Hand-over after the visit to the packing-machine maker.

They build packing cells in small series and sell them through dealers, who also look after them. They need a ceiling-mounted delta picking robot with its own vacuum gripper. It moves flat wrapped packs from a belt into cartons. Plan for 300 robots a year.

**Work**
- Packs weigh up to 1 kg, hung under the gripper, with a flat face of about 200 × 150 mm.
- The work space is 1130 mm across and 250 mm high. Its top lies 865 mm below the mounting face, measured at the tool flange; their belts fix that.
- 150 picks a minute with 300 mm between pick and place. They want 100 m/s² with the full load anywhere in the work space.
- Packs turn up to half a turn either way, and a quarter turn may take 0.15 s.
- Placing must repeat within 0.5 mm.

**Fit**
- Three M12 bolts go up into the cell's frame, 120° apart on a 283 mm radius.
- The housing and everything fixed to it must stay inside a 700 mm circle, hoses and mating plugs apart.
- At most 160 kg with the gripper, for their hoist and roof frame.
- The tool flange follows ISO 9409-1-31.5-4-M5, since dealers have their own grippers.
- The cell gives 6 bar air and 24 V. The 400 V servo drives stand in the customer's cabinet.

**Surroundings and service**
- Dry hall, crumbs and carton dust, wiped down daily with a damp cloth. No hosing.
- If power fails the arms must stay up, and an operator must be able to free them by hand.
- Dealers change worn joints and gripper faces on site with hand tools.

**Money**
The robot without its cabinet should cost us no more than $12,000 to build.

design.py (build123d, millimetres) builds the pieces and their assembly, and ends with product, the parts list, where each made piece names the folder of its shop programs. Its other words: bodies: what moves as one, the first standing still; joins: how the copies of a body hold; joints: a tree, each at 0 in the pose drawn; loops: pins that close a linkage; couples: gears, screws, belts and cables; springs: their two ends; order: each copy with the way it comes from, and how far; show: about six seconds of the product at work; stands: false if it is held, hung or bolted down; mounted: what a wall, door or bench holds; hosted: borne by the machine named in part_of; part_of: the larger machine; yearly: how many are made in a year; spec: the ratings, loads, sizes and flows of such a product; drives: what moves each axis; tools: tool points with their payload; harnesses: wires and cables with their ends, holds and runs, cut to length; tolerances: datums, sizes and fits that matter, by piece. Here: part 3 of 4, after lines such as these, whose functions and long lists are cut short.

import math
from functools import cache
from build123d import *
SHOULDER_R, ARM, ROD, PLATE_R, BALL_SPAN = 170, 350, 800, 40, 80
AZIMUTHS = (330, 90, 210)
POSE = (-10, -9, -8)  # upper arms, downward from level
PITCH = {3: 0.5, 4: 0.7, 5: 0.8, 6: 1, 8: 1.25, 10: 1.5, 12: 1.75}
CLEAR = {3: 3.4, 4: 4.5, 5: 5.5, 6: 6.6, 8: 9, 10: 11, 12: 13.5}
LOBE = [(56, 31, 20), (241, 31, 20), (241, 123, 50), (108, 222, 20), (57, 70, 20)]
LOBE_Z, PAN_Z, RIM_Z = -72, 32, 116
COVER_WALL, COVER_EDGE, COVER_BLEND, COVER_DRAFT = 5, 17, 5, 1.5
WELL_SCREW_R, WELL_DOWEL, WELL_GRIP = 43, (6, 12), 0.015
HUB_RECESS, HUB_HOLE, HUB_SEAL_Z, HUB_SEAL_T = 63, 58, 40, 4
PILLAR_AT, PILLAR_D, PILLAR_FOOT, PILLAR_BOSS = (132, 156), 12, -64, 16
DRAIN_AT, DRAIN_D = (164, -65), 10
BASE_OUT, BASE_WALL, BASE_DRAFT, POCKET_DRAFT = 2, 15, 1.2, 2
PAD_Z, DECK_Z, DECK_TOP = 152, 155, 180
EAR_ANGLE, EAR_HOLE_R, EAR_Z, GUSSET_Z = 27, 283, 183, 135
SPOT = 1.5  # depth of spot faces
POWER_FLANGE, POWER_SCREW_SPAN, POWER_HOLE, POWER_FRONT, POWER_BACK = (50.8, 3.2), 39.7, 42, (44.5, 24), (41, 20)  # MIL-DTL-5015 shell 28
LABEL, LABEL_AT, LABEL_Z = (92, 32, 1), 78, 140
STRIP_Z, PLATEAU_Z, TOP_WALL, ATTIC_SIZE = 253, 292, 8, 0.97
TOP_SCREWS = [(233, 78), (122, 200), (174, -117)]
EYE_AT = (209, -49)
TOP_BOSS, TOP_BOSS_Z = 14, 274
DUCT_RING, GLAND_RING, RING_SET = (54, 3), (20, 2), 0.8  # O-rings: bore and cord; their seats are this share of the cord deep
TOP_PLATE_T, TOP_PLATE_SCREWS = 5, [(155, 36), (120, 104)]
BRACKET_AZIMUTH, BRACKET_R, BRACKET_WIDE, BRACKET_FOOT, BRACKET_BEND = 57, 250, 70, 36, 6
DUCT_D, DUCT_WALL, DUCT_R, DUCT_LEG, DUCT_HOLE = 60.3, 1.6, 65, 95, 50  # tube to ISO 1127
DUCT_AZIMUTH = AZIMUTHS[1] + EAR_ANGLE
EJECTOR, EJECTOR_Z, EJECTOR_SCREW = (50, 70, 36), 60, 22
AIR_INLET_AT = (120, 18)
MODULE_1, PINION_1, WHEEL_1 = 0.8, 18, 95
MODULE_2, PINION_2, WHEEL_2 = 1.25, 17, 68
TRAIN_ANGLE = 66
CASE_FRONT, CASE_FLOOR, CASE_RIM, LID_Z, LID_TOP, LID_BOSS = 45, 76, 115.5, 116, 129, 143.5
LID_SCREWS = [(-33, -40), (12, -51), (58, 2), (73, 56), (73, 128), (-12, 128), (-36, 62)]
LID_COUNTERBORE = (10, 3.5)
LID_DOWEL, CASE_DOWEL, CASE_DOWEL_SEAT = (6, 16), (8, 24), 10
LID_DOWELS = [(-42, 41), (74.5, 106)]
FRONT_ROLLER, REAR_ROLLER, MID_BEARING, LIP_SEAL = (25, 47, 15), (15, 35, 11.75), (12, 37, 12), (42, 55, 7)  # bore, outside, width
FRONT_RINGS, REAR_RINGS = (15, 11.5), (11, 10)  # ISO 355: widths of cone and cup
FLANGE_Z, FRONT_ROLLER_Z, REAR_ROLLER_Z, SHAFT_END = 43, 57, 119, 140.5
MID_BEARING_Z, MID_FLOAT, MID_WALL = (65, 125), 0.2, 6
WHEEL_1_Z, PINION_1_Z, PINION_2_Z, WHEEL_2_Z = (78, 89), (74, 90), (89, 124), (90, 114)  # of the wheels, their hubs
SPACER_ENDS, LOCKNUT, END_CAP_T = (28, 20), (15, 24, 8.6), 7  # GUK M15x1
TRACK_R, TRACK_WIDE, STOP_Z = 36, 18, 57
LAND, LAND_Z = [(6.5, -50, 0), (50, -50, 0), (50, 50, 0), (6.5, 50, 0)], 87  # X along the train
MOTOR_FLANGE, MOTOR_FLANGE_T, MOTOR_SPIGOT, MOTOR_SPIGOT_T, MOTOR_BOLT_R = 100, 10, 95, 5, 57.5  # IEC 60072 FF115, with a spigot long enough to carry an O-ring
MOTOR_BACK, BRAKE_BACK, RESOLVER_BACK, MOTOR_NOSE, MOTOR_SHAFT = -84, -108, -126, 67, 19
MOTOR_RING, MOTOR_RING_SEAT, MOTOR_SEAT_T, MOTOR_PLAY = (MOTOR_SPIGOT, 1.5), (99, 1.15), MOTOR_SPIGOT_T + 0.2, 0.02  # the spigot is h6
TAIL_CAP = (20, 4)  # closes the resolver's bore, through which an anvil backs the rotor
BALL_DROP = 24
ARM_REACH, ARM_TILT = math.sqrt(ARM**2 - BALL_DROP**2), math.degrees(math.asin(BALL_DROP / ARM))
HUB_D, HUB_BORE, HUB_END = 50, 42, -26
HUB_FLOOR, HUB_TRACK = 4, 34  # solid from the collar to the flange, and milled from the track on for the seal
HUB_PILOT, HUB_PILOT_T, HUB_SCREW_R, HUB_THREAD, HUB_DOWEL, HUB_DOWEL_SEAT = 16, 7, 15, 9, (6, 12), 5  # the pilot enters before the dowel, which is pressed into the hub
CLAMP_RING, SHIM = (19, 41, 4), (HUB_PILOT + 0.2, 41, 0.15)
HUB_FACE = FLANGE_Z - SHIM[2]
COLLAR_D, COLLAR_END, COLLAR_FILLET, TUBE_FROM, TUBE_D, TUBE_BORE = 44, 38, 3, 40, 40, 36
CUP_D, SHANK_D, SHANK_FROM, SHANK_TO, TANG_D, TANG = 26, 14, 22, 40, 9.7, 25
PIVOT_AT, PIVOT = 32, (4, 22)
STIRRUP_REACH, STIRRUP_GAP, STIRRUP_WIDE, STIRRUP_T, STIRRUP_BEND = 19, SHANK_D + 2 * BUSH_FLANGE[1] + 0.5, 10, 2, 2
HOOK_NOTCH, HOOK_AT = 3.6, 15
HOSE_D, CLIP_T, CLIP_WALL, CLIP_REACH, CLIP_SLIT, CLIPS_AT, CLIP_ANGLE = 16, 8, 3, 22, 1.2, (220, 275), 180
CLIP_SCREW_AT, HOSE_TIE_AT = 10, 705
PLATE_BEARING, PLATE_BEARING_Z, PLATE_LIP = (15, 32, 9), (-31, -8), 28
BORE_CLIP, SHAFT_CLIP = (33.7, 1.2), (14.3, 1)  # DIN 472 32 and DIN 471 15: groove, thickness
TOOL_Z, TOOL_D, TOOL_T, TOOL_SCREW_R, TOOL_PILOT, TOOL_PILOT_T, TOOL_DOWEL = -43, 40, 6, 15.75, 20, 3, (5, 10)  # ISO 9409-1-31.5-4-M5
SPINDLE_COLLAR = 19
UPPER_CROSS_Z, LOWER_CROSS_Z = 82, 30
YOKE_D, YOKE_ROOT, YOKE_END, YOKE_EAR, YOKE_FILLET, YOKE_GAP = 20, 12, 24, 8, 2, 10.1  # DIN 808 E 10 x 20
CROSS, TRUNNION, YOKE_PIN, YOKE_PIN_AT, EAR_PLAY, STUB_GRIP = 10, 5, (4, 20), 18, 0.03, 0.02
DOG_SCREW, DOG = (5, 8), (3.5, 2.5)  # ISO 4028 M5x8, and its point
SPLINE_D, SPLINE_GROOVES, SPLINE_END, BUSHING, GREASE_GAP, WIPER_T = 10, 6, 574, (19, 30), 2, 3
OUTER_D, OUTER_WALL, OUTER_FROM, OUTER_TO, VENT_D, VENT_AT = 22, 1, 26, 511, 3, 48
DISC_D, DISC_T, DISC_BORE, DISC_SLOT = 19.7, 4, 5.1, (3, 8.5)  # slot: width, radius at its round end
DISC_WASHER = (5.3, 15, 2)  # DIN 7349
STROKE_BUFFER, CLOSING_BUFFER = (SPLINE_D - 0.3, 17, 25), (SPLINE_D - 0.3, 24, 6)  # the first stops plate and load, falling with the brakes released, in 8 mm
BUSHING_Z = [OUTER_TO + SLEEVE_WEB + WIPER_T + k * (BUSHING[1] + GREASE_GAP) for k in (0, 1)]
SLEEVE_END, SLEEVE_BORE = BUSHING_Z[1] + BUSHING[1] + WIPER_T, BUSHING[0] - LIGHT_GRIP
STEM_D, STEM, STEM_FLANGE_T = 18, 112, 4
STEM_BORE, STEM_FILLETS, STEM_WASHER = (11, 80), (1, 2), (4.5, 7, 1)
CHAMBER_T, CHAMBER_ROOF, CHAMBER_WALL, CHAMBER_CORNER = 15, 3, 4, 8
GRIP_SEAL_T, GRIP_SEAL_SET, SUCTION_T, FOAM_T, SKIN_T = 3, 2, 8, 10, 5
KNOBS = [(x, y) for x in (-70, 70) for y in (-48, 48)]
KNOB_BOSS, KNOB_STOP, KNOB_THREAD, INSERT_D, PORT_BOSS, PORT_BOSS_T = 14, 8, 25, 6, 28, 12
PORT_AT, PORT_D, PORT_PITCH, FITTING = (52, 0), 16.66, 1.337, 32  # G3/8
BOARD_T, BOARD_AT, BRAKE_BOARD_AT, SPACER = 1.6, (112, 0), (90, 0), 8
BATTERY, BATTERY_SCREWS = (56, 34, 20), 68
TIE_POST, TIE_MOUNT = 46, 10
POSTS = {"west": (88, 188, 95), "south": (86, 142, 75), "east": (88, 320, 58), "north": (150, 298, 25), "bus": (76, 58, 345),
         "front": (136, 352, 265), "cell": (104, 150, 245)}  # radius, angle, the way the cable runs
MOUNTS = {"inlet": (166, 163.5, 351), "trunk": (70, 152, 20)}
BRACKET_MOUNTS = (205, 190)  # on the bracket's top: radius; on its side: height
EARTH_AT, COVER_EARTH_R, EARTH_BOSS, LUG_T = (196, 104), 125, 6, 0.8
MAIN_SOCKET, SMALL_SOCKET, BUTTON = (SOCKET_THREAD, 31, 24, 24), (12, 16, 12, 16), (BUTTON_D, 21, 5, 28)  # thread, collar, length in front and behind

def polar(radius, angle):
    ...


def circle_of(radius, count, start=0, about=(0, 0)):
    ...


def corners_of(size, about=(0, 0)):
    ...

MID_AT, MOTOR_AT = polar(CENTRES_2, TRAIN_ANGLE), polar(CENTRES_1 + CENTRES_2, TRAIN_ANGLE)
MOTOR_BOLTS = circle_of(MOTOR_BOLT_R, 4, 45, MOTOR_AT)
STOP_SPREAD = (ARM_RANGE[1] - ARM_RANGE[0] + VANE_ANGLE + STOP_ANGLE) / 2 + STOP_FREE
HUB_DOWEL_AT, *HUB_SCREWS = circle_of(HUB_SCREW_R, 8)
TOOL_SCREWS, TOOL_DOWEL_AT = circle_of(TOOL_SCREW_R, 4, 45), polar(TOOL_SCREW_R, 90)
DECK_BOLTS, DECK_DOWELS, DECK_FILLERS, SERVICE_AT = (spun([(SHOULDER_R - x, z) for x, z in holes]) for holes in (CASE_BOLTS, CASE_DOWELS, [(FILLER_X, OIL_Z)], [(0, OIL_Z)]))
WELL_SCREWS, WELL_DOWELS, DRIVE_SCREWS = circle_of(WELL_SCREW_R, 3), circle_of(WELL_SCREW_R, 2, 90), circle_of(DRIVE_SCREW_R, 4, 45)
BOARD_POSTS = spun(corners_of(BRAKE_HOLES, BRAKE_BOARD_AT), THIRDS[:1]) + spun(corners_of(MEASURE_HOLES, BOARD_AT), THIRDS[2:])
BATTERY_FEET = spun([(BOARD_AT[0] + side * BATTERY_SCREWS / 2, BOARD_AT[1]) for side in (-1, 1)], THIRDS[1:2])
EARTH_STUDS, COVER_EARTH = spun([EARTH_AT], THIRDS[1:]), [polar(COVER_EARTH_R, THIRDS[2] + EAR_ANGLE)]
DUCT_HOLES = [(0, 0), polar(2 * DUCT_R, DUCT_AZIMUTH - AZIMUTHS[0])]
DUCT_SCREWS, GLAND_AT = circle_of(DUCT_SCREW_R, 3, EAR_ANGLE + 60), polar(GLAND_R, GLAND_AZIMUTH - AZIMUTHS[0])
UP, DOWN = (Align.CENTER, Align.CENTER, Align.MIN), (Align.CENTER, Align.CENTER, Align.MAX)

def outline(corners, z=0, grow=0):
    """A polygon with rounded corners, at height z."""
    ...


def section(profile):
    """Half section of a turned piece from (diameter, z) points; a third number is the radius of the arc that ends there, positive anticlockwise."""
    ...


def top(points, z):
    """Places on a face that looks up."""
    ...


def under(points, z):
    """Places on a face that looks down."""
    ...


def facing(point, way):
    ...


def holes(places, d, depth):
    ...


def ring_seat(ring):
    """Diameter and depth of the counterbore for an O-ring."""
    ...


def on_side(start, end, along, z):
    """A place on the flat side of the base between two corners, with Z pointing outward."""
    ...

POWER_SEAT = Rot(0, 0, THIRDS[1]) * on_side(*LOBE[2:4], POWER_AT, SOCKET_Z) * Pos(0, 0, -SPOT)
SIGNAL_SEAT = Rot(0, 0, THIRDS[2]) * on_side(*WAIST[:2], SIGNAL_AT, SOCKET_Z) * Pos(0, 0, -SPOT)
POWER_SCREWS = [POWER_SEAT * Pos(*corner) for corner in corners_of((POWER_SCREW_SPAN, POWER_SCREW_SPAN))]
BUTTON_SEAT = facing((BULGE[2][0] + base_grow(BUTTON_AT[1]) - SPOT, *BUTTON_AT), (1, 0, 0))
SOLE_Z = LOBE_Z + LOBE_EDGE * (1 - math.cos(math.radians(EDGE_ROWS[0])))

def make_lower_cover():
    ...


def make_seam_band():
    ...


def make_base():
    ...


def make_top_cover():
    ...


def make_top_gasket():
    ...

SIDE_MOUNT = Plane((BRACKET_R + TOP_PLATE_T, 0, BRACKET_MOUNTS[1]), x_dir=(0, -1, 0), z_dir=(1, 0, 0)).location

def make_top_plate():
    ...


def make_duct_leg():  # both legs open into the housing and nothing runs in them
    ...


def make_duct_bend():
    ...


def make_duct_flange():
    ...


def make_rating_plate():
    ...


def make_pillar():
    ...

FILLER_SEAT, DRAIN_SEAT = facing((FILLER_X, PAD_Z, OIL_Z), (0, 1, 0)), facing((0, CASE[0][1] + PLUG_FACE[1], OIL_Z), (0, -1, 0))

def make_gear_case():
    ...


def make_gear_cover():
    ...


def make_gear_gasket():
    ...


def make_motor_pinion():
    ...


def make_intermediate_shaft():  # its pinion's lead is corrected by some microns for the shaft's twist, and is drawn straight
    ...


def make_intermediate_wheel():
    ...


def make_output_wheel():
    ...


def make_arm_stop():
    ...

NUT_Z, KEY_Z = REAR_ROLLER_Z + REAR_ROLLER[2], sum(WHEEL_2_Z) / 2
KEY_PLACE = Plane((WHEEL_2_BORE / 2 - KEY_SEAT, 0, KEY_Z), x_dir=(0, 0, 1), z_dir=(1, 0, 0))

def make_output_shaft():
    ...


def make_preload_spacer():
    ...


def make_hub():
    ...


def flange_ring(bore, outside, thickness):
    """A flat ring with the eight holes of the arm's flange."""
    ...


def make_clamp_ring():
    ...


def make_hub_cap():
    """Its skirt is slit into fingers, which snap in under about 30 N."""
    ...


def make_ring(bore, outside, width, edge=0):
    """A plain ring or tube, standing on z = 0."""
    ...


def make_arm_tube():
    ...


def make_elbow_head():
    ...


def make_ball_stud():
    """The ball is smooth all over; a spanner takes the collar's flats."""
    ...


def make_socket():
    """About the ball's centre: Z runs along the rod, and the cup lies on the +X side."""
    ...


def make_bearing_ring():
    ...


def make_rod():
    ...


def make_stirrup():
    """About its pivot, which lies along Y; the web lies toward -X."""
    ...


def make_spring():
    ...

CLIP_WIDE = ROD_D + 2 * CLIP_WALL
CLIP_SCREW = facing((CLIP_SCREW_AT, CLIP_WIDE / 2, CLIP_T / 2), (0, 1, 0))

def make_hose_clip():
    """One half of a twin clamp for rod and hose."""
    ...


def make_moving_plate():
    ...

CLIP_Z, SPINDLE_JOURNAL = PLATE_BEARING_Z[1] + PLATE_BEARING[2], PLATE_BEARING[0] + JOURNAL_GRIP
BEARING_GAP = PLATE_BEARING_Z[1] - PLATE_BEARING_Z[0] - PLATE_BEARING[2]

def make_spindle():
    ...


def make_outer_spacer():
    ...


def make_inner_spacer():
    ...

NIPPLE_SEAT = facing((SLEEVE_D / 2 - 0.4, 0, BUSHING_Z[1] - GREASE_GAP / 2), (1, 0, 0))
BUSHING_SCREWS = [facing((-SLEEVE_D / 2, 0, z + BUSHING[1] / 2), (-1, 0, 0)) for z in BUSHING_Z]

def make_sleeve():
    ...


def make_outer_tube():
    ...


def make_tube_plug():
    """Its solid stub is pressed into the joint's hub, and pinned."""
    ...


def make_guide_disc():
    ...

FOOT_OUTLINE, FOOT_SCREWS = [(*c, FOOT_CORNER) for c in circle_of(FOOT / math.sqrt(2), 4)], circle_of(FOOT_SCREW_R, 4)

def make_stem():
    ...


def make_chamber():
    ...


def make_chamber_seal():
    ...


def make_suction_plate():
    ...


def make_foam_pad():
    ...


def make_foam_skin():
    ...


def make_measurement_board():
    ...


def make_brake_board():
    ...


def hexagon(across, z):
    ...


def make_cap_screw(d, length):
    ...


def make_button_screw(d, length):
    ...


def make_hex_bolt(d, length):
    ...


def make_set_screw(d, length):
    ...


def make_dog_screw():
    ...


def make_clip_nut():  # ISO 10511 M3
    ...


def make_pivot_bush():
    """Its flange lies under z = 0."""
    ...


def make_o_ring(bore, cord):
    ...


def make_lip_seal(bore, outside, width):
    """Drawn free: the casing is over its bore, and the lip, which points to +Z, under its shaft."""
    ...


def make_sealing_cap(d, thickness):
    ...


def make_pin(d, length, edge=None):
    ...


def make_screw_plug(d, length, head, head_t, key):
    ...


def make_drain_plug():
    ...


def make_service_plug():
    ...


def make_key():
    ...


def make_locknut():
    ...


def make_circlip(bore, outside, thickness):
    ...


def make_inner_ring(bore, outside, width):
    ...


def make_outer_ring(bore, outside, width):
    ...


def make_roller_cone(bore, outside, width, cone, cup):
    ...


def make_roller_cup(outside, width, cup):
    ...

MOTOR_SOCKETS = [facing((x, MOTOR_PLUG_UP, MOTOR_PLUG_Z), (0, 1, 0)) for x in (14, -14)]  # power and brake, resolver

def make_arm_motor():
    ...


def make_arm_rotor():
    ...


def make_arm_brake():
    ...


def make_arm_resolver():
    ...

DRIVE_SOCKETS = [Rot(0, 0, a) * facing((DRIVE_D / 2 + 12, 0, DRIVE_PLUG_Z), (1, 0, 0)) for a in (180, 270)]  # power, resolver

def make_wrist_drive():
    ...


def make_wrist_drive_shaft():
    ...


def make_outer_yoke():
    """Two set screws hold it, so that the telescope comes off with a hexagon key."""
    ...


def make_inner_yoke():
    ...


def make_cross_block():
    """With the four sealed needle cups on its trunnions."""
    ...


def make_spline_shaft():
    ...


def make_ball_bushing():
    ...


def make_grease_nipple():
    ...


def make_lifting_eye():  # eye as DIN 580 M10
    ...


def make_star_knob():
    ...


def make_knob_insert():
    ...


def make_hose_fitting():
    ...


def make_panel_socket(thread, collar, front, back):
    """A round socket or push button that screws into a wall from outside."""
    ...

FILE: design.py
def make_power_socket():
    (flange, flange_t), (front, front_long), (back, back_long) = POWER_FLANGE, POWER_FRONT, POWER_BACK
    with BuildPart() as p:
        extrude(outline([(*c, 4) for c in corners_of((flange, flange))]), flange_t)
        Cylinder(front / 2, front_long, align=UP)
        Cylinder(back / 2, back_long, align=DOWN)
        holes(top([(0, 0)], front_long), front - 5, front_long - 2 * flange_t)
        holes(under(corners_of((POWER_SCREW_SPAN, POWER_SCREW_SPAN)), 0), 3.7, flange_t)
    return p.part


EJECTOR_PORTS = [facing((EJECTOR[0] / 2, side * (EJECTOR[1] / 2 + 16), 0), (0, side, 0)) for side in (-1, 1)]  # vacuum, air
VALVE_SOCKET = facing((EJECTOR[0] / 2, -10, EJECTOR[2] / 2 + 20), (0, 0, 1))


def make_vacuum_unit():
    with BuildPart() as p:
        Box(*EJECTOR, align=(Align.MIN, Align.CENTER, Align.CENTER))
        chamfer(p.edges().filter_by(Axis.Z), 3)
        extrude(outline([(*c, 8) for c in corners_of((40, 46), (EJECTOR[0] / 2, 0))], EJECTOR[2] / 2), 12)  # valves
        with Locations((EJECTOR[0] / 2, 0, -EJECTOR[2] / 2)):  # filter and silencer
            Cylinder(21, 38, align=DOWN)
            Cylinder(19.5, 80, align=DOWN)
        for place, d in zip([*EJECTOR_PORTS, VALVE_SOCKET], (22, 14, 9)):
            with Locations(place):
                Cylinder(d / 2, 16, align=DOWN)
        holes([facing((0, y, 0), (-1, 0, 0)) for y in (-EJECTOR_SCREW, EJECTOR_SCREW)], 5, 10)
    return p.part


AIR_OUTLET = facing((20, 0, 14), (1, 0, 0))


def make_air_inlet():
    with BuildPart() as p:
        revolve(section([(0, -TOP_PLATE_T), (5, -TOP_PLATE_T), (5, 0), (15, 0), (15, 32), (8, 32), (8, 22), (0, 22)]), Axis.Z)
        with Locations(AIR_OUTLET):
            Cylinder(6.5, 20, align=DOWN)
    return p.part


def make_board_spacer():
    with BuildPart() as p:
        extrude(hexagon(5.5, 0), SPACER)
        Cylinder(1.5, 6, align=DOWN)
        holes(top([(0, 0)], SPACER), 3, 6)
    return p.part


def make_battery():
    with BuildPart() as p:
        Box(*BATTERY, align=UP)
        fillet(p.edges().filter_by(Axis.X).group_by(Axis.Z)[-1], 7)
        Box(BATTERY_SCREWS + 12, 14, 3, align=UP)
        holes(top([(side * BATTERY_SCREWS / 2, 0) for side in (-1, 1)], 3), CLEAR[4], 3)
    return p.part


def make_tie_post(height):
    with BuildPart() as p:
        extrude(hexagon(10, 0), height - 8)
        Cylinder(2, 7, align=DOWN)
        with Locations((0, 0, height - 4)):
            Box(12, 12, 8)
            Box(12, 6, 3, mode=Mode.SUBTRACT)
    return p.part


# ---- Where the links stand
def plate_centre(centres):
    """The point one rod's length below three centres."""
    a, b = centres[0] - centres[2], centres[1] - centres[2]
    normal = a.cross(b)
    middle = (b * a.dot(a) - a * b.dot(b)).cross(normal) / (2 * normal.dot(normal))
    return centres[2] + middle - normal.normalized() * math.sqrt(ROD**2 - middle.dot(middle))


def at(frame, x=0, y=0, z=0):
    return (frame * Pos(x, y, z)).position


def way(frame, x=0, y=0, z=0):
    return at(frame, x, y, z) - at(frame)


def each(frames, places):
    return [frame * place for frame in frames for place in places]


def aimed(origin, along, across):
    """A frame with Z along, and X as near to across as it can be."""
    return Plane(origin, x_dir=along.cross(across).cross(along), z_dir=along).location


def lift(z):
    return Pos(0, 0, z)


FLIP = Rot(180, 0, 0)
SUCTION_Z = -CHAMBER_T - GRIP_SEAL_SET - SUCTION_T
PLATE_AT = plate_centre([at(Rot(0, 0, a) * Pos(SHOULDER_R - PLATE_R, 0, 0) * Rot(0, angle, 0), ARM) for a, angle in zip(AZIMUTHS, POSE)])
SHOULDER_HEIGHT = FOAM_T + SKIN_T - SUCTION_Z + STEM - TOOL_Z - PLATE_AT.Z  # the gripper's face lies at z = 0
SECTORS = [lift(SHOULDER_HEIGHT) * Rot(0, 0, a) for a in AZIMUTHS]
HOUSING = SECTORS[0]
BRACKET = lift(SHOULDER_HEIGHT) * Rot(0, 0, BRACKET_AZIMUTH)
UNITS = each(SECTORS, [Plane((SHOULDER_R, 0, 0), x_dir=(-1, 0, 0), z_dir=(0, 1, 0)).location])
OUTPUT_TURNS = [180 + angle - ARM_TILT for angle in POSE]
MID_TURNS = [TRAIN_ANGLE + 180 + (180 + (TRAIN_ANGLE - a) * WHEEL_2) / PINION_2 for a in OUTPUT_TURNS]
ROTOR_TURNS = [TRAIN_ANGLE + 180 + (180 + (TRAIN_ANGLE - a) * WHEEL_1) / PINION_1 for a in MID_TURNS]
ARMS = [unit * Rot(0, 0, a) for unit, a in zip(UNITS, OUTPUT_TURNS)]
MIDS = [unit * Pos(*MID_AT) * Rot(0, 0, a) for unit, a in zip(UNITS, MID_TURNS)]
MOTORS = each(UNITS, [Pos(*MOTOR_AT)])
ROTORS = [motor * Rot(0, 0, a) for motor, a in zip(MOTORS, ROTOR_TURNS)]
ELBOWS = [at(arm, ARM_REACH, BALL_DROP) for arm in ARMS]
PLATE = lift(SHOULDER_HEIGHT) * Pos(PLATE_AT)
WRISTS = [at(PLATE) + way(sector, PLATE_R) for sector in SECTORS]
RODS = [aimed(elbow + way(sector, y=side * BALL_SPAN / 2), wrist - elbow, way(sector, y=side))
        for elbow, wrist, sector in zip(ELBOWS, WRISTS, SECTORS) for side in (-1, 1)]
SOCKETS = each(RODS, [Pos(), lift(ROD) * FLIP])
PIVOTS = each(SOCKETS, [lift(PIVOT_AT)])
OUTBOARD = [way(sector, y=side) for sector in SECTORS for side in (-1, 1)]
STIRRUPS = [Plane(at(pivot), x_dir=OUTBOARD[k // 2], z_dir=OUTBOARD[k // 2].cross(way(pivot, y=1))).location for k, pivot in enumerate(PIVOTS)]
SPRING_ENDS = [(4 * arm + end, 4 * arm + end + 2) for arm in range(3) for end in (0, 1)]  # the two stirrups of each spring
HEADS = each(ARMS, [Pos(ARM_REACH, 0, 0) * Rot(0, 90, 0)])
CARRIER = PLATE * Rot(0, 0, AZIMUTHS[0])
STUDS = [facing(at(rod, z=z), outboard) for z in (0, ROD) for rod, outboard in zip(RODS, OUTBOARD)]
CLIPS = [RODS[1] * lift(z) * Rot(0, 0, CLIP_ANGLE) for z in CLIPS_AT]
HOSE_CROSSING = RODS[0] * lift(HOSE_TIE_AT) * Rot(0, 0, -35)

NORTH, ZENITH = Vector(0, 1, 0), Vector(0, 0, 1)
CROSS_AT = [at(HOUSING, z=UPPER_CROSS_Z), at(PLATE, z=LOWER_CROSS_Z)]
TELESCOPE_LONG, RISE = (CROSS_AT[0] - CROSS_AT[1]).length, (CROSS_AT[0] - CROSS_AT[1]).normalized()
INNER_PIN = NORTH.cross(RISE).normalized()  # both inner yokes lie in one plane, so the tool turns evenly
YOKES = [aimed(CROSS_AT[k], hub, pin.cross(hub)) for k, hub, pin in ((0, ZENITH, NORTH), (0, -RISE, INNER_PIN), (1, RISE, INNER_PIN), (1, -ZENITH, NORTH))]
CROSSES = [aimed(centre, INNER_PIN.cross(NORTH), INNER_PIN) for centre in CROSS_AT]
OUTER_YOKES, (SPLINE, TUBE) = YOKES[::3], YOKES[1:3]
GRIP = PLATE * lift(TOOL_Z - STEM)
TOP_Z = PLATEAU_Z + TOP_PLATE_T
BRAKE_BOARD_PLACE, MEASURE_BOARD_PLACE = SECTORS[0] * Pos(*BRAKE_BOARD_AT, DECK_TOP + SPACER), SECTORS[2] * Pos(*BOARD_AT, DECK_TOP + SPACER)
BATTERY_PLACE = SECTORS[1] * Pos(*BOARD_AT, DECK_TOP)
VACUUM_UNIT, AIR_INLET = BRACKET * Pos(BRACKET_R + TOP_PLATE_T, 0, EJECTOR_Z), BRACKET * Pos(*AIR_INLET_AT, TOP_Z)
ACROSS = Rot(-90, 0, 0)  # lays a pin along Y


def on_deck(ties):
    return [HOUSING * Pos(*polar(radius, angle), DECK_TOP) * Rot(0, 0, runs - 90) for radius, angle, runs in ties.values()]


PLACES = {
    "Mounting bolt": each([HOUSING], under(circle_of(EAR_HOLE_R, 3, EAR_ANGLE), EAR_Z + SPOT)),
    "Pillar": each(SECTORS, top([PILLAR_AT], PILLAR_FOOT)),
    "Pillar stud": each(SECTORS, top([PILLAR_AT], PAD_Z + 10)),
    "Pillar screw": each(SECTORS, under([PILLAR_AT], LOBE_Z)),
    "Well screw": each([HOUSING], under(WELL_SCREWS, RIM_Z - COVER_WALL)),
    "Well dowel": each([HOUSING], under(WELL_DOWELS, RIM_Z - COVER_WALL + WELL_DOWEL[1])),
    "Service plug": each([HOUSING], under(SERVICE_AT, SOLE_Z)),
    "Drain plug": each(SECTORS, under([DRAIN_AT], PAN_Z)),
    "Top screw": each(SECTORS, top(TOP_SCREWS, STRIP_Z - SPOT)),
    "Lifting eye": each(SECTORS, top([EYE_AT], STRIP_Z - SPOT)),
    "Plate screw": each(SECTORS, top(TOP_PLATE_SCREWS, TOP_Z)),
    "Duct screw": each([HOUSING], top(DUCT_SCREWS, TOP_Z + TOP_PLATE_T)),
    "Bracket screw": [BRACKET * facing((BRACKET_R, y, EJECTOR_Z), (-1, 0, 0)) for y in (-EJECTOR_SCREW, EJECTOR_SCREW)],
    "Rating plate": [SECTORS[2] * on_side(*LOBE[2:4], LABEL_AT, LABEL_Z) * Rot(BASE_DRAFT, 0, 0)],
    "Power socket": [HOUSING * POWER_SEAT],
    "Socket screw": [HOUSING * place * lift(POWER_FLANGE[1]) for place in POWER_SCREWS],
    "Signal socket": [HOUSING * SIGNAL_SEAT],
    "Valve socket": each([HOUSING], top([GLAND_AT], TOP_Z)),
    "Brake button": [HOUSING * BUTTON_SEAT],
    "Board spacer": each([HOUSING], top(BOARD_POSTS, DECK_TOP)),
    "Board screw": each([HOUSING], top(BOARD_POSTS, DECK_TOP + SPACER + BOARD_T)),
    "Battery screw": each([HOUSING], top(BATTERY_FEET, DECK_TOP + 3)),
    "Earth screw": each([HOUSING], top(EARTH_STUDS, DECK_TOP + EARTH_BOSS + LUG_T) + under(COVER_EARTH, TOP_BOSS_Z - LUG_T)),
    "Tie post": on_deck(POSTS),
    "Tie mount": on_deck(MOUNTS) + each([BRACKET], [Pos(BRACKET_MOUNTS[0], 0, TOP_Z) * Rot(0, 0, -90), SIDE_MOUNT]),
    "Case bolt": each([HOUSING], top(DECK_BOLTS, DECK_TOP - SPOT)),
    "Case dowel": each([HOUSING], top(DECK_DOWELS, PAD_Z - CASE_DOWEL_SEAT)),
    "Cover screw": each(UNITS, top(LID_SCREWS, LID_TOP - LID_COUNTERBORE[1])),
    "Cover dowel": each(UNITS, top(LID_DOWELS, CASE_RIM - LID_DOWEL[1] / 2)),
    "Oil plug": each(UNITS, [DRAIN_SEAT]),
    "Breather plug": each(UNITS, [FILLER_SEAT]),
    "Motor screw": each(UNITS, under(MOTOR_BOLTS, CASE_FRONT - MOTOR_FLANGE_T)),
    "Arm stop": each(UNITS, [Rot(0, 0, TRAIN_ANGLE + 180 - STOP_SPREAD) * lift(STOP_Z), Rot(0, 0, TRAIN_ANGLE + 180 + STOP_SPREAD) * lift(LAND_Z) * FLIP]),
    "Hub dowel": each(ARMS, top([HUB_DOWEL_AT], FLANGE_Z + HUB_DOWEL_SEAT - HUB_DOWEL[1])),
    "Clip screw": each(CLIPS, [CLIP_SCREW]),
    "Clip nut": each(CLIPS, [CLIP_SCREW * lift(-CLIP_WIDE) * FLIP]),
    "Hub screw": each(ARMS, under(HUB_SCREWS, HUB_FLOOR - CLAMP_RING[2])),
    "Ball stud": STUDS,
    "Bearing ring": each(SOCKETS, [Rot(0, 90, 0)]),
    "Pivot pin": each(PIVOTS, [ACROSS * lift(-PIVOT[1] / 2)]),
    "Pivot bush": each(STIRRUPS, [facing((0, side * STIRRUP_GAP / 2, 0), (0, side, 0)) for side in (-1, 1)]),
    "Spring": [STIRRUPS[a] * Pos(-HOOK_AT, 0, 0) * Rot(0, -90, 0) for a, _ in SPRING_ENDS],
    "Drive screw": each([HOUSING], under(DRIVE_SCREWS, RIM_Z)),
    "Yoke screw": each(OUTER_YOKES, [facing((0, side * (SPLINE_D / 2 + DOG_SCREW[1] - DOG[1]), YOKE_PIN_AT), (0, side, 0)) for side in (-1, 1)]),
    "Yoke pin": each([SPLINE, TUBE], [lift(YOKE_PIN_AT) * ACROSS * lift(-YOKE_PIN[1] / 2)]),
    "Bushing screw": each([TUBE], BUSHING_SCREWS),
    "Grease nipple": [TUBE * NIPPLE_SEAT],
    "Disc screw": [SPLINE * lift(SPLINE_END + DISC_T + DISC_WASHER[2])],
    "Tool screw": each([GRIP], under(TOOL_SCREWS, STEM - STEM_FLANGE_T)),
    "Stem screw": each([GRIP], under(FOOT_SCREWS, -PORT_BOSS_T - STEM_WASHER[2])),
    "Knob insert": each([GRIP], top(KNOBS, SUCTION_Z + SUCTION_T)),
    "Star knob": each([GRIP], top(KNOBS, 0)),
}


def copies(piece, places, shift=Pos()):
    return [place * shift * piece for place in places]


if __name__ == "__main__":
    assembly = Compound(children=[
        HOUSING * make_base(),  # Base-1
        HOUSING * make_lower_cover(),  # Lower cover-1
        HOUSING * make_seam_band(),  # Seam band-1
        HOUSING * make_top_cover(),  # Top cover-1
        HOUSING * make_top_gasket(),  # Top gasket-1
        *copies(make_o_ring(*DUCT_RING), each([HOUSING], top(DUCT_HOLES, PLATEAU_Z - ring_seat(DUCT_RING)[1] / 2))),  # Duct O-ring
        HOUSING * Pos(*GLAND_AT, PLATEAU_Z - ring_seat(GLAND_RING)[1] / 2) * make_o_ring(*GLAND_RING),  # Socket O-ring-1
        BRACKET * make_top_plate(),  # Top plate-1
        HOUSING * lift(TOP_Z) * make_duct_flange(),  # Duct flange-1
        *copies(make_duct_leg(), each([HOUSING], top(DUCT_HOLES, TOP_Z))),  # Duct leg
        lift(SHOULDER_HEIGHT + TOP_Z + DUCT_LEG) * Rot(0, 0, DUCT_AZIMUTH) * make_duct_bend(),  # Duct bend-1
        *copies(make_rating_plate(), PLACES["Rating plate"]),  # Rating plate
        *copies(make_pillar(), PLACES["Pillar"]),  # Pillar
        *copies(Solid.make_cylinder(3, 20, Plane.XY.offset(-20)), PLACES["Pillar stud"]),  # Pillar stud
        *copies(make_button_screw(6, 20), PLACES["Pillar screw"]),  # Pillar screw
        *copies(make_button_screw(6, 16), PLACES["Well screw"]),  # Well screw
        *copies(make_pin(*WELL_DOWEL), PLACES["Well dowel"]),  # Well dowel
        *copies(make_service_plug(), PLACES["Service plug"]),  # Service plug
        *copies(make_drain_plug(), PLACES["Drain plug"]),  # Drain plug
        *copies(make_lip_seal(HUB_D, HUB_HOLE, HUB_SEAL_T), UNITS, lift(HUB_SEAL_Z) * FLIP),  # Hub seal
        *copies(make_hex_bolt(12, 80), PLACES["Mounting bolt"]),  # Mounting bolt
        *copies(make_button_screw(6, 25), PLACES["Top screw"]),  # Top screw
        *copies(make_lifting_eye(), PLACES["Lifting eye"]),  # Lifting eye
        *copies(make_button_screw(5, 12), PLACES["Plate screw"]),  # Plate screw
        *copies(make_button_screw(5, 20), PLACES["Duct screw"]),  # Duct screw
        VACUUM_UNIT * make_vacuum_unit(),  # Vacuum unit-1
        *copies(make_button_screw(5, 12), PLACES["Bracket screw"]),  # Bracket screw
        AIR_INLET * make_air_inlet(),  # Air inlet-1
        MEASURE_BOARD_PLACE * make_measurement_board(),  # Measurement board-1
        BRAKE_BOARD_PLACE * make_brake_board(),  # Brake board-1
        *copies(make_board_spacer(), PLACES["Board spacer"]),  # Board spacer
        *copies(make_cap_screw(3, 6), PLACES["Board screw"]),  # Board screw
        BATTERY_PLACE * make_battery(),  # Battery-1
        *copies(make_cap_screw(4, 10), PLACES["Battery screw"]),  # Battery screw
        *copies(make_cap_screw(5, 10), PLACES["Earth screw"]),  # Earth screw
        *copies(make_tie_post(TIE_POST), PLACES["Tie post"]),  # Tie post
        *copies(make_tie_post(TIE_MOUNT), PLACES["Tie mount"]),  # Tie mount
        *copies(make_power_socket(), PLACES["Power socket"]),  # Power socket
        *copies(make_cap_screw(3, 10), PLACES["Socket screw"]),  # Socket screw
        *copies(make_panel_socket(*MAIN_SOCKET), PLACES["Signal socket"]),  # Signal socket
        *copies(make_panel_socket(*SMALL_SOCKET), PLACES["Valve socket"]),  # Valve socket
        *copies(make_panel_socket(*BUTTON), PLACES["Brake button"]),  # Brake button
        *copies(make_gear_case(), UNITS),  # Gear case
        *copies(make_gear_cover(), UNITS),  # Gear cover
        *copies(make_gear_gasket(), UNITS),  # Gear gasket
        *copies(make_cap_screw(10, 45), PLACES["Case bolt"]),  # Case bolt
        *copies(make_pin(*CASE_DOWEL), PLACES["Case dowel"]),  # Case dowel
        *copies(make_cap_screw(5, 20), PLACES["Cover screw"]),  # Cover screw
        *copies(make_pin(*LID_DOWEL), PLACES["Cover dowel"]),  # Cover dowel
        *copies(make_screw_plug(10, 8, 14, 3, 5), PLACES["Oil plug"]),  # Oil plug
        *copies(make_screw_plug(10, 8, 14, 14, 5), PLACES["Breather plug"]),  # Breather plug
        *copies(make_arm_motor(), MOTORS),  # Arm motor
        *copies(make_arm_rotor(), ROTORS),  # Arm rotor
        *copies(make_arm_brake(), MOTORS, lift(BRAKE_BACK)),  # Arm brake
        *copies(make_arm_resolver(), MOTORS, lift(RESOLVER_BACK)),  # Arm resolver
        *copies(make_sealing_cap(*TAIL_CAP), MOTORS, lift(RESOLVER_BACK + TAIL_CAP[1]) * FLIP),  # Tail cap
        *copies(make_cap_screw(8, 20), PLACES["Motor screw"]),  # Motor screw
        *copies(make_o_ring(*MOTOR_RING), MOTORS, lift(CASE_FRONT + MOTOR_RING_SEAT[1] / 2)),  # Motor O-ring
        *copies(make_motor_pinion(), ROTORS),  # Motor pinion
        *copies(make_intermediate_shaft(), MIDS),  # Intermediate shaft
        *copies(make_intermediate_wheel(), MIDS),  # Intermediate wheel
        *copies(make_inner_ring(*MID_BEARING), each(MIDS, [lift(z) for z in MID_BEARING_Z])),  # Gear bearing inner
        *copies(make_outer_ring(*MID_BEARING), each(MIDS, [lift(z) for z in MID_BEARING_Z])),  # Gear bearing outer
        *copies(make_output_shaft(), ARMS),  # Output shaft
        *copies(make_output_wheel(), ARMS),  # Output wheel
        *copies(make_key(), ARMS, KEY_PLACE.location),  # Key
        *copies(make_preload_spacer(), ARMS, lift(WHEEL_2_Z[1])),  # Preload spacer
        *copies(make_locknut(), ARMS, lift(NUT_Z)),  # Locknut
        *copies(make_roller_cone(*FRONT_ROLLER, *FRONT_RINGS), UNITS, lift(FRONT_ROLLER_Z)),  # Front bearing cone
        *copies(make_roller_cup(*FRONT_ROLLER[1:], FRONT_RINGS[1]), UNITS, lift(FRONT_ROLLER_Z)),  # Front bearing cup
        *copies(make_roller_cone(*REAR_ROLLER, *REAR_RINGS), UNITS, lift(NUT_Z) * FLIP),  # Rear bearing cone
        *copies(make_roller_cup(*REAR_ROLLER[1:], REAR_RINGS[1]), UNITS, lift(NUT_Z) * FLIP),  # Rear bearing cup
        *copies(make_lip_seal(*LIP_SEAL), UNITS, lift(CASE_FRONT + 1)),  # Lip seal
        *copies(make_sealing_cap(REAR_ROLLER[1], END_CAP_T), UNITS, lift(LID_BOSS - END_CAP_T)),  # Sealing cap
        *copies(make_arm_stop(), PLACES["Arm stop"]),  # Arm stop
        *copies(make_hub(), ARMS),  # Hub
        *copies(flange_ring(*SHIM), ARMS, lift(HUB_FACE)),  # Friction shim
        *copies(make_clamp_ring(), ARMS, lift(HUB_FLOOR - CLAMP_RING[2])),  # Clamp ring
        *copies(make_cap_screw(6, 50), PLACES["Hub screw"]),  # Hub screw
        *copies(make_pin(*HUB_DOWEL), PLACES["Hub dowel"]),  # Hub dowel
        *copies(make_hub_cap(), ARMS, lift(HUB_END)),  # Hub cap
        *copies(make_arm_tube(), ARMS, Pos(TUBE_FROM, 0, 0) * Rot(0, 90, 0)),  # Arm tube
        *copies(make_elbow_head(), HEADS),  # Elbow head
        *copies(make_ball_stud(), STUDS),  # Ball stud
        *copies(make_rod(), RODS, lift(SHANK_TO)),  # Rod
        *copies(make_socket(), SOCKETS),  # Socket
        *copies(make_bearing_ring(), PLACES["Bearing ring"]),  # Bearing ring
        *copies(make_pin(*PIVOT), PLACES["Pivot pin"]),  # Pivot pin
        *copies(make_stirrup(), STIRRUPS),  # Stirrup
        *copies(make_pivot_bush(), PLACES["Pivot bush"]),  # Pivot bush
        *copies(make_spring(), PLACES["Spring"]),  # Spring
        *copies(make_hose_clip(), each(CLIPS, [Pos(), lift(CLIP_T) * FLIP])),  # Hose clip
        *copies(make_button_screw(3, 25), PLACES["Clip screw"]),  # Clip screw
        *copies(make_clip_nut(), PLACES["Clip nut"]),  # Clip nut
        CARRIER * make_moving_plate(),  # Moving plate-1
        PLATE * make_spindle(),  # Spindle-1

        *copies(make_inner_ring(*PLATE_BEARING), [PLATE * lift(z) for z in PLATE_BEARING_Z]),  # Spindle bearing inner
        *copies(make_outer_ring(*PLATE_BEARING), [PLATE * lift(z) for z in PLATE_BEARING_Z]),  # Spindle bearing outer
        PLATE * lift(PLATE_BEARING_Z[1] - BEARING_GAP) * make_inner_spacer(),  # Inner spacer-1
        PLATE * lift(PLATE_BEARING_Z[1] - BEARING_GAP) * make_outer_spacer(),  # Outer spacer-1
        PLATE * lift(PLATE_BEARING_Z[0] - BORE_CLIP[1]) * make_circlip(PLATE_LIP, *BORE_CLIP),  # Bore circlip-1
        PLATE * lift(CLIP_Z) * make_circlip(SHAFT_CLIP[0], SPINDLE_COLLAR, SHAFT_CLIP[1]),  # Shaft circlip-1
        HOUSING * make_wrist_drive(),  # Wrist drive-1
        lift(SHOULDER_HEIGHT) * make_wrist_drive_shaft(),  # Wrist drive shaft-1
        *copies(make_cap_screw(5, 30), PLACES["Drive screw"]),  # Drive screw
        *copies(make_outer_yoke(), OUTER_YOKES),  # Outer yoke
        *copies(make_dog_screw(), PLACES["Yoke screw"]),  # Yoke screw
        *copies(make_inner_yoke(), [SPLINE, TUBE]),  # Inner yoke
        *copies(make_pin(*YOKE_PIN), PLACES["Yoke pin"]),  # Yoke pin
        *copies(make_cross_block(), CROSSES),  # Cross block
        SPLINE * make_spline_shaft(),  # Spline shaft-1
        SPLINE * lift(SPLINE_END) * make_guide_disc(),  # Guide disc-1
        SPLINE * lift(SPLINE_END + DISC_T) * make_ring(*DISC_WASHER),  # Disc washer-1
        *copies(make_button_screw(5, 16), PLACES["Disc screw"]),  # Disc screw
        SPLINE * lift(SPLINE_END - STROKE_BUFFER[2]) * make_ring(*STROKE_BUFFER),  # Stroke buffer-1
        SPLINE * lift(YOKE_END) * make_ring(*CLOSING_BUFFER),  # Closing buffer-1
        TUBE * make_sleeve(),  # Sleeve-1
        *copies(make_ball_bushing(), [TUBE * lift(z) for z in BUSHING_Z]),  # Ball bushing
        *copies(make_ring(SPLINE_D, BUSHING[0], WIPER_T, 0.4), [TUBE * lift(z - WIPER_T) for z in (BUSHING_Z[0], SLEEVE_END)]),  # End seal
        *copies(make_set_screw(3, 5), PLACES["Bushing screw"]),  # Bushing screw
        *copies(make_grease_nipple(), PLACES["Grease nipple"]),  # Grease nipple
        TUBE * lift(OUTER_FROM) * make_outer_tube(),  # Outer tube-1
        TUBE * make_tube_plug(),  # Tube plug-1
        GRIP * make_stem(),  # Stem-1
        *copies(make_cap_screw(5, 10), PLACES["Tool screw"]),  # Tool screw
        GRIP * Pos(*TOOL_DOWEL_AT, STEM - STEM_FLANGE_T) * make_pin(*TOOL_DOWEL),  # Tool dowel-1
        GRIP * make_chamber(),  # Chamber-1
        *copies(make_button_screw(4, 12), PLACES["Stem screw"]),  # Stem screw
        *copies(make_ring(*STEM_WASHER), PLACES["Stem screw"], FLIP),  # Sealing washer
        GRIP * lift(SUCTION_Z + SUCTION_T) * make_chamber_seal(),  # Chamber seal-1
        GRIP * lift(SUCTION_Z) * make_suction_plate(),  # Suction plate-1
        *copies(make_knob_insert(), PLACES["Knob insert"]),  # Knob insert
        GRIP * lift(SUCTION_Z - FOAM_T) * make_foam_pad(),  # Foam pad-1
        GRIP * lift(SUCTION_Z - FOAM_T - SKIN_T) * make_foam_skin(),  # Foam skin-1
        *copies(make_star_knob(), PLACES["Star knob"]),  # Star knob
        GRIP * Pos(*PORT_AT) * make_hose_fitting(),  # Hose fitting-1
    ])


# ---- The product
IRON, CAST_ALU, ALU, GEAR_STEEL, SHAFT_STEEL = "cast iron", "aluminium A356", "aluminium 6061-T6", "case-hardening steel 16MnCr5", "alloy steel 42CrMo4"
INOX, INOX_BAR, POM = "stainless steel 304", "stainless steel 303", "acetal (POM)"
WHITE = "#eeebe8 paint"
SERVO = "AC servo motor 1 kW 400 V, 3.2 Nm at 3000 rpm, at most 9.6 Nm and 5000 rpm, flange 100, with shaft seal, 24 V 4 Nm brake, resolver and PTC sensor, spigot 95 h6 x 5, bored shaft and open tail to order"
GEARMOTOR = "AC servo gearmotor 200 W 400 V with resolver, PTC sensor and planetary gearbox 5:1, shaft end 10 with cross hole to order"
OUTSIDE = ("Tool screw", "Tool dowel", "Pivot pin", "Yoke pin", "Bushing screw", "Clip nut", "Socket screw")  # stainless, like all button heads
BALL_SPLINE = "ball spline 10 mm, ground shaft with two nuts 19 x 30, ends to order"
UNIVERSAL = "universal joint DIN 808 E 10 x 20 W with sealed needle bearings, greased for life, hubs cross-drilled to order"


def made(material, finish, *names):
    return {name: {"folder": name.lower().replace(" ", "_"), "material": material, "finish": finish} for name in names}


def bought(name, material, finish, grams, *threads, **more):
    return {"bought": name, "material": material, "finish": finish, "grams": grams, **({"threads": list(threads)} if threads else {}), **more}


def male(d, length, pitch=None):
    return {"male": True, "d": d, "pitch": pitch or PITCH[d], "from": [0, 0, 0], "to": [0, 0, -length]}


def female(d, place, depth, pitch=None):
    return {"male": False, "d": d, "pitch": pitch or PITCH[d], "from": at(place), "to": at(place, z=-depth)}


def of(name, group=0, count=1):
    """The copies of a piece that belong to one of several like groups."""
    return [f"{name}-{group * count + k + 1}" for k in range(count)]


def put(names, direction=None, travel=60):
    return {"put": names} if direction is None else {"put": names, "from": direction, "travel": travel}


def drive_in(name, group=0, count=None, travel=50):
    """Parallel screws, pins or plugs, each along its own axis."""
    count = count or len(PLACES[name])
    return put(of(name, group, count), way(PLACES[name][group * count], z=1), travel)


def hinge(name, on, moves, point, axis, **more):
    return {"name": name, "type": "hinge", "on": on, "moves": moves, "at": point, "axis": axis, **more}


def ball(name, on, moves, point, axis):
    return {"name": name, "type": "ball", "on": on, "moves": moves, "at": point, "axis": axis, "range": {"tilt": [-55, 55], "lean": [-55, 55], "turn": [-120, 120]}}


def leg_bodies(i):
    n = i + 1
    arm = ["Output shaft", "Output wheel", "Key", "Preload spacer", "Locknut", "Front bearing cone", "Rear bearing cone", "Hub", "Friction shim", "Clamp ring", "Hub dowel", "Hub cap", "Arm tube", "Elbow head"]
    clips = of("Hose clip", 0, 2 * len(CLIPS)) + of("Clip screw", 0, len(CLIPS)) + of("Clip nut", 0, len(CLIPS))
    return {f"arm {n}": [f"{name}-{n}" for name in arm] + of("Hub screw", i, len(HUB_SCREWS)) + of("Ball stud", i, 2),
            f"intermediate {n}": of("Intermediate shaft", i) + of("Intermediate wheel", i) + of("Gear bearing inner", i, 2),
            f"rotor {n}": of("Arm rotor", i) + of("Motor pinion", i),
            **{f"rod {k + 1}": of("Rod", k) + of("Socket", k, 2) + of("Bearing ring", k, 2) + of("Pivot pin", k, 2) + (clips if k == 1 else []) for k in (2 * i, 2 * i + 1)},
            **{f"spring unit {k + 1}": of("Spring", k) + [name for s in SPRING_ENDS[k] for name in of("Stirrup", s) + of("Pivot bush", s, 2)] for k in (2 * i, 2 * i + 1)}}


def leg_joins(i):
    n = i + 1
    # The intermediate wheel is a shrink fit and goes on warm
    pressed = [("Motor pinion", "Arm rotor"), ("Intermediate wheel", "Intermediate shaft"), ("Output wheel", "Output shaft"),
               ("Front bearing cone", "Output shaft"), ("Rear bearing cone", "Output shaft"), ("Front bearing cup", "Gear case"), ("Rear bearing cup", "Gear cover"),
               ("Lip seal", "Gear case"), ("Sealing cap", "Gear cover"), ("Tail cap", "Arm resolver"), ("Hub dowel", "Hub")]
    return [*[[f"{a}-{n}", f"{b}-{n}", "press"] for a, b in pressed],
            *[[ring, f"Intermediate shaft-{n}", "press"] for ring in of("Gear bearing inner", i, 2)],
            # The fits of both rings take up the intermediate bearings' clearance; case and cover are warmed, and the outer rings slide in
            *[[ring, f"{host}-{n}", "press"] for ring, host in zip(of("Gear bearing outer", i, 2), ("Gear case", "Gear cover"))],
            *[[dowel, f"Gear case-{n}", "press"] for dowel in of("Cover dowel", i, 2) + of("Case dowel", i, 2) + of("Arm stop", i, 2)],
            *[[f"Arm tube-{n}", f"{end}-{n}", "glue"] for end in ("Hub", "Elbow head")],
            [f"Hub cap-{n}", f"Hub-{n}", "snap"], [f"Hub seal-{n}", "Lower cover-1", "press"], *[[f"{plug}-{n}", "Lower cover-1", "snap"] for plug in ("Drain plug", "Service plug")]]


def gear_unit_steps(i):
    n, back, front = i + 1, way(UNITS[i], z=1), way(UNITS[i], z=-1)
    one = lambda *names: [f"{name}-{n}" for name in names]
    bearing = lambda k: of("Gear bearing inner", 2 * i + k) + of("Gear bearing outer", 2 * i + k)
    return [{"group": f"intermediate {n}", "steps": [put(one("Intermediate shaft")), put(one("Intermediate wheel"), front), put(bearing(0), front)]},
            # The rotor's tail stands on an anvil while the pinion is pressed in, which spares the motor's bearings
            {"group": f"motor {n}", "steps": [put(one("Arm motor", "Arm rotor", "Arm brake", "Arm resolver")), put(one("Motor pinion"), back), put(one("Motor O-ring"), back), put(one("Tail cap"), front)]},
            {"group": f"gear unit {n}", "steps": [
                put(one("Gear case")), put(of("Arm stop", i, 2), back, 70), drive_in("Cover dowel", i, 2), drive_in("Case dowel", i, 2),
                put(one("Front bearing cup", "Front bearing cone"), front), put(one("Output shaft"), front, 100), put(one("Lip seal"), front),  # the cone is pressed on its shaft beforehand
                put([f"@intermediate {n}"], back), {"put": one("Key"), "path": [way(ARMS[i], 6), back * 60]},
                put(one("Output wheel"), back, 90), put(bearing(1), back),  # a pin through the case's floor backs the shaft while this bearing is pressed on
                put(one("Preload spacer"), back), put(one("Gear gasket"), back), put(one("Gear cover"), back),
                drive_in("Cover screw", i, len(LID_SCREWS)), put(one("Rear bearing cup", "Rear bearing cone"), back), put(one("Locknut"), back), put(one("Sealing cap"), back),
                # The motor is slid toward the wheel until the backlash is set, and its four screws clamp it there
                put([f"@motor {n}"], front), drive_in("Motor screw", i, 4, 200), drive_in("Oil plug", i, 1)]},
            put([f"@gear unit {n}"], -ZENITH, 120), drive_in("Case bolt", i, 4, 120), drive_in("Breather plug", i, 1, 100)]


def arm_steps(i):
    """An arm cures in a jig that holds the hub by pilot and dowel and the elbow head by its crossbar's threads, which sets its length and twist."""
    n, out, front = i + 1, way(ARMS[i], 1), way(ARMS[i], z=-1)
    return [{"group": f"upper arm {n}", "steps": [put(of("Hub", i)), drive_in("Hub dowel", i, 1, 30), put(of("Arm tube", i), out, 80), put(of("Elbow head", i), out),
                                                  drive_in("Ball stud", 2 * i, 1), drive_in("Ball stud", 2 * i + 1, 1), put(of("Friction shim", i), -front, 30)]},
            put(of("Hub seal", i), front, 20), put([f"@upper arm {n}"], front, 30),
            put(of("Clamp ring", i), front, 70), drive_in("Hub screw", i, len(HUB_SCREWS), 90), put(of("Hub cap", i), front, 20)]


def rod_steps(k):
    """A rod cures with both sockets on the gauge pins of a jig, which sets its length and turns the cups the same way."""
    stirrups, steps = [], [put(of("Rod", k))]
    for s in (2 * k, 2 * k + 1):
        bushes = [{"put": of("Pivot bush", b), "path": [way(PLACES["Pivot bush"][b], z=-4), way(STIRRUPS[s], 15)]} for b in (2 * s, 2 * s + 1)]
        stirrups.append({"group": f"stirrup {s + 1}", "steps": [put(of("Stirrup", s)), *bushes]})
        steps += [put(of("Socket", s), way(SOCKETS[s], z=-1)), put(of("Bearing ring", s), way(SOCKETS[s], -1), 20), put([f"@stirrup {s + 1}"], way(STIRRUPS[s], -1), 30), drive_in("Pivot pin", s, 1, 30)]
    return [*stirrups, {"group": f"rod {k + 1}", "steps": steps}, {"put": [f"@rod {k + 1}"], "path": [OUTBOARD[k] * 9, way(SECTORS[k // 2], 0.8, 0, -0.6) * 60]}]


def cross_steps(k, side):
    return [put(of("Inner yoke", k) + of("Cross block", k) + of("Outer yoke", k), RISE * side, 30), drive_in("Yoke pin", k, 1, 30)]


def yoke_screws(k):
    return [drive_in("Yoke screw", screw, 1, 15) for screw in (2 * k, 2 * k + 1)]


def pick(*angles, turn=0, seconds=0.6):
    return {"move": {**{f"axis {i + 1}": angle - POSE[i] for i, angle in enumerate(angles)}, "axis 4": turn}, "seconds": seconds}


STROKE = [YOKE_END + CLOSING_BUFFER[2] + SLEEVE_END - TELESCOPE_LONG, SPLINE_END - STROKE_BUFFER[2] + OUTER_TO - TELESCOPE_LONG]


def deck(radius, angle, z):
    return at(HOUSING, *polar(radius, angle), z)


def plug(copy, kind, place, **more):
    return {"on": copy, "by": kind, "at": at(place), "out": way(place, z=1), "row": way(place, 1), **more}


def socket_back(name, depth, contacts):
    """The back of a panel part, where wires leave contacts that were crimped on the bench."""
    back = PLACES[name][0] * lift(-depth) * FLIP
    return plug(f"{name}-1", "lead", back, pins={str(pin): at(back, *spot) for pin, spot in contacts.items()})


def ring_lug(k, out):
    return {"on": f"Earth screw-{k + 1}", "by": "ring M5", "at": at(PLACES["Earth screw"][k], z=-LUG_T), "out": out, "row": ZENITH}


def tie(name, k, bundle):
    place = PLACES[name][k]
    return {"tie": f"{name}-{k + 1}", "at": at(place, z=(TIE_POST if name == "Tie post" else TIE_MOUNT) + bundle / 2), "along": way(place, y=1)}


def breakout(radius, angle, z, runs, rise=0):
    return {"at": deck(radius, angle, z), "along": way(HOUSING, *polar(1, runs), rise)}


def post(name, bundle):
    return tie("Tie post", list(POSTS).index(name), bundle)


def board_cable(name, connector, far_end, kind, nets, *via):
    """A cable from the measurement board, tied to the posts named on its way. A screen's drain wire takes the last pin; the board's ground is bonded to the base."""
    cores = [*zip(nets, ["red", "black", "white", "brown", "green", "yellow", "grey", "pink"]), *[("GND", "bare")] * ("screened" in kind)]
    return {"name": name, "after": "Earth screw-1", "ends": {"board": {"board": "Measurement board-1", "ref": connector, "keyed": "label"}, "unit": far_end},
            "holds": {stop: post(stop, 5.8) for stop in via if isinstance(stop, str)}, "runs": [["board", *via, "unit"]],
            "cables": [{"kind": kind, "from": "board", "to": "unit", "cores": [[net, str(k), str(k), colour, 0.3] for k, (net, colour) in enumerate(cores, 1)]}]}


def resolver_cable(axis, copy, socket, *via):
    nets = ["EXC", "GND", f"SIN{axis}", "REF", f"COS{axis}", "REF", *SENSOR_CHAIN[axis - 1:axis + 1]]
    return board_cable(f"Resolver {axis}", f"J{axis + 1}", plug(copy, "Micro-Fit 2x5", socket), "8x0.14 screened twisted-pair cable", nets, *via)


SENSOR_CHAIN = ["HOT", "PTC12", "PTC23", "PTC34", "GND"]  # the four motors' PTC sensors in series
# The power socket's contacts, row by row: the phases at one side, the protective earths across the middle, two empty rows, and the brakes' 24 V at the other side
CONTACT_ROWS, CONTACT_PITCH, PHASE_PINS, EARTH_PINS, BRAKE_PINS = (4, 5, 6, 7, 6, 5, 4), 4.8, range(1, 13), range(17, 22), range(34, 37)
POWER_CONTACTS = [((k - (count - 1) / 2) * CONTACT_PITCH, (row - 3) * polar(CONTACT_PITCH, 60)[1]) for row, count in enumerate(CONTACT_ROWS) for k in range(count)]

# Supply rails, all but the battery's from the cabinet. Its two-channel stop circuit opens the brake line, lets the drives brake and then drops their contactors, which short the motors:
#   400 V phases U V W, 2.5 A rated and 7.5 A peak for axes 1 to 3, 0.6 A for axis 4: servo drives -> power socket -> harness Power -> each motor; each motor and the base have a PE wire and contact of their own
#   +24VB and RELEASE, 24 V 1.4 A: power socket -> brake board J1; J3 to J5 -> the three brakes, each with a 48 V clamp that closes it quickly; J2 -> the release button
#   +24V, 0.3 A, and the RS-422 link: signal socket -> measurement board J1; J2 to J5 -> the four resolvers and PTC sensors; J7 -> two valves and the vacuum switch
#   7.2 V: battery -> measurement board J6; while the cabinet is off it feeds the controller and, in bursts, the resolvers, whose turns are so counted
HARNESSES = [
    {"name": "Power", "after": "Earth screw-1",
     "ends": {"socket": socket_back("Power socket", POWER_BACK[1], {pin: POWER_CONTACTS[pin - 1] for pin in (*PHASE_PINS, *EARTH_PINS, *BRAKE_PINS)}),
              "earth": ring_lug(0, way(SECTORS[1], *polar(1, 160))),
              **{f"motor {i + 1}": plug(f"Arm motor-{i + 1}", "Mini-Fit 2x3", MOTORS[i] * MOTOR_SOCKETS[0]) for i in range(3)},
              "motor 4": plug("Wrist drive-1", "Mini-Fit 2x2", HOUSING * DRIVE_SOCKETS[0]),
              "supply": {"board": "Brake board-1", "ref": "J1"}, **{f"brake {n}": {"board": "Brake board-1", "ref": f"J{n + 2}", "keyed": "label"} for n in (1, 2, 3)}},
     "holds": {"inlet": tie("Tie mount", 0, 15), "trunk": tie("Tie mount", 1, 12), "bus": post("bus", 11), "front": post("front", 7),
               "first": breakout(128, 160.5, 197, 351), "second": breakout(62, 100, 218, 10, 0.4)},
     "runs": [{"via": ["socket", 66, "inlet", 39, "first", 62, "trunk", 68, deck(60, 124, 204), "second", 54, "bus"], "cover": "ties"},
              ["socket", 100, deck(196, 162, 204), "earth"],
              ["first", 130, deck(110, 174, 200), deck(118, 196, 208), "motor 3"],
              ["first", 100, deck(92, 170, 204), deck(72, 178, 224), "motor 4"],
              ["second", 110, deck(85, 84, 220), deck(122, 87, 210), "motor 2"],
              ["bus", 80, deck(80, 26, 228), "supply"], ["bus", 115, deck(100, 16, 230), "brake 2"], ["bus", 100, deck(100, 24, 228), "brake 3"],
              {"via": ["bus", 150, deck(122, 18, 228), "front", 85, "motor 1"], "cover": "ties"}, ["motor 1", 90, deck(112, 337, 222), "brake 1"]],
     "wires": [*[[f"{phase}{n}", f"socket.{PHASE_PINS[3 * n + k - 3]}", f"motor {n}.{k + 1}", f"AWG18 600 V {colour}", 2.5 if n < 4 else 0.6]
                 for n in (1, 2, 3, 4) for k, (phase, colour) in enumerate(zip("UVW", ("brown", "black", "grey")))],
               *[[net, f"socket.{BRAKE_PINS[k]}", f"supply.{k + 1}", f"AWG20 600 V {colour}", 1.4] for k, (net, colour) in enumerate((("+24VB", "red"), ("RELEASE", "orange"), ("0VB", "blue")))],
               *[[net, f"brake {n}.{k + 1}", f"motor {n}.{k + 5}", f"AWG20 600 V {colour}", 0.5] for n in (1, 2, 3) for k, (net, colour) in enumerate(((f"BRAKE{n}", "violet"), ("0VB", "blue")))],
               *[["PE", f"socket.{pin}", f"motor {n}.4", "AWG18 600 V green-yellow"] for n, pin in enumerate(EARTH_PINS[1:], 1)],
               ["PE", f"socket.{EARTH_PINS[0]}", "earth.1", "AWG16 600 V green-yellow"]]},
    # The lower cover is earthed through its bare, milled well face and three screws; the top cover lies on rubber and has a lead
    {"name": "Cover earth", "after": "Earth screw-1",
     "ends": {"base": ring_lug(1, way(SECTORS[2], *polar(1, 160))), "cover": ring_lug(2, way(SECTORS[2], *polar(1, EAR_ANGLE + 50), -0.4).normalized())},
     "runs": [["base", 180, at(SECTORS[2], 135, 112, 222), "cover"]],
     "wires": [["PE", "base.1", "cover.1", "AWG16 600 V green-yellow"]]},
    {"name": "Brake button", "after": "Earth screw-1",
     "ends": {"board": {"board": "Brake board-1", "ref": "J2"}, "button": socket_back("Brake button", BUTTON[3], dict(enumerate(circle_of(3, 2), 1)))},
     "runs": [{"via": ["board", 95, deck(130, 2, 210), deck(142, 5, 182), "button"], "cover": "twisted"}],
     "wires": [["BUTTON", "board.1", "button.1", "AWG22 red", 1.4], ["PUSHED", "board.2", "button.2", "AWG22 orange", 1.4]]},
    board_cable("Link", "J1", socket_back("Signal socket", MAIN_SOCKET[3], dict(enumerate([*circle_of(5, 6), (0, 0)], 1))), "6x0.14 screened twisted-pair cable",
                ["+24V", "GND", "TXP", "TXN", "RXN", "RXP"], 145, deck(115, 207, 230)),
    resolver_cable(1, "Arm motor-1", MOTORS[0] * MOTOR_SOCKETS[1], 150, deck(148, 262, 230), "north", 130, deck(158, 324, 220)),
    resolver_cable(2, "Arm motor-2", MOTORS[1] * MOTOR_SOCKETS[1], 81, deck(88, 212, 230), "west", 71, "south", 160, deck(140, 99, 222)),
    resolver_cable(3, "Arm motor-3", MOTORS[2] * MOTOR_SOCKETS[1], 140, deck(149, 226, 238)),
    resolver_cable(4, "Wrist drive-1", HOUSING * DRIVE_SOCKETS[1], 80, deck(88, 260, 232)),
    board_cable("Valves inside", "J7", plug("Valve socket-1", "M8 5", PLACES["Valve socket"][0] * lift(-SMALL_SOCKET[3]) * FLIP), "5x0.14 cable", ["+24VP", "GND", "SUCK", "BLOW", "VACUUM"], 145, deck(112, 274, 228), "east", 150, deck(96, 12, 246)),
    {"name": "Battery", "after": "Earth screw-1",
     "ends": {"board": {"board": "Measurement board-1", "ref": "J6"}, "pack": plug("Battery-1", "lead", BATTERY_PLACE * facing((0, BATTERY[1] / 2, 8), (0, 1, 0)), pitch=3)},
     "holds": {"cell": post("cell", 3)},
     "runs": [{"via": ["pack", 65, "cell", 150, deck(92, 180, 214), deck(70, 208, 214), deck(76, 230, 220), "board"], "cover": "twisted"}],
     "wires": [["VBAT", "pack.1", "board.1", "AWG24 red", 0.01], ["GND", "pack.2", "board.2", "AWG24 black", 0.01]]},
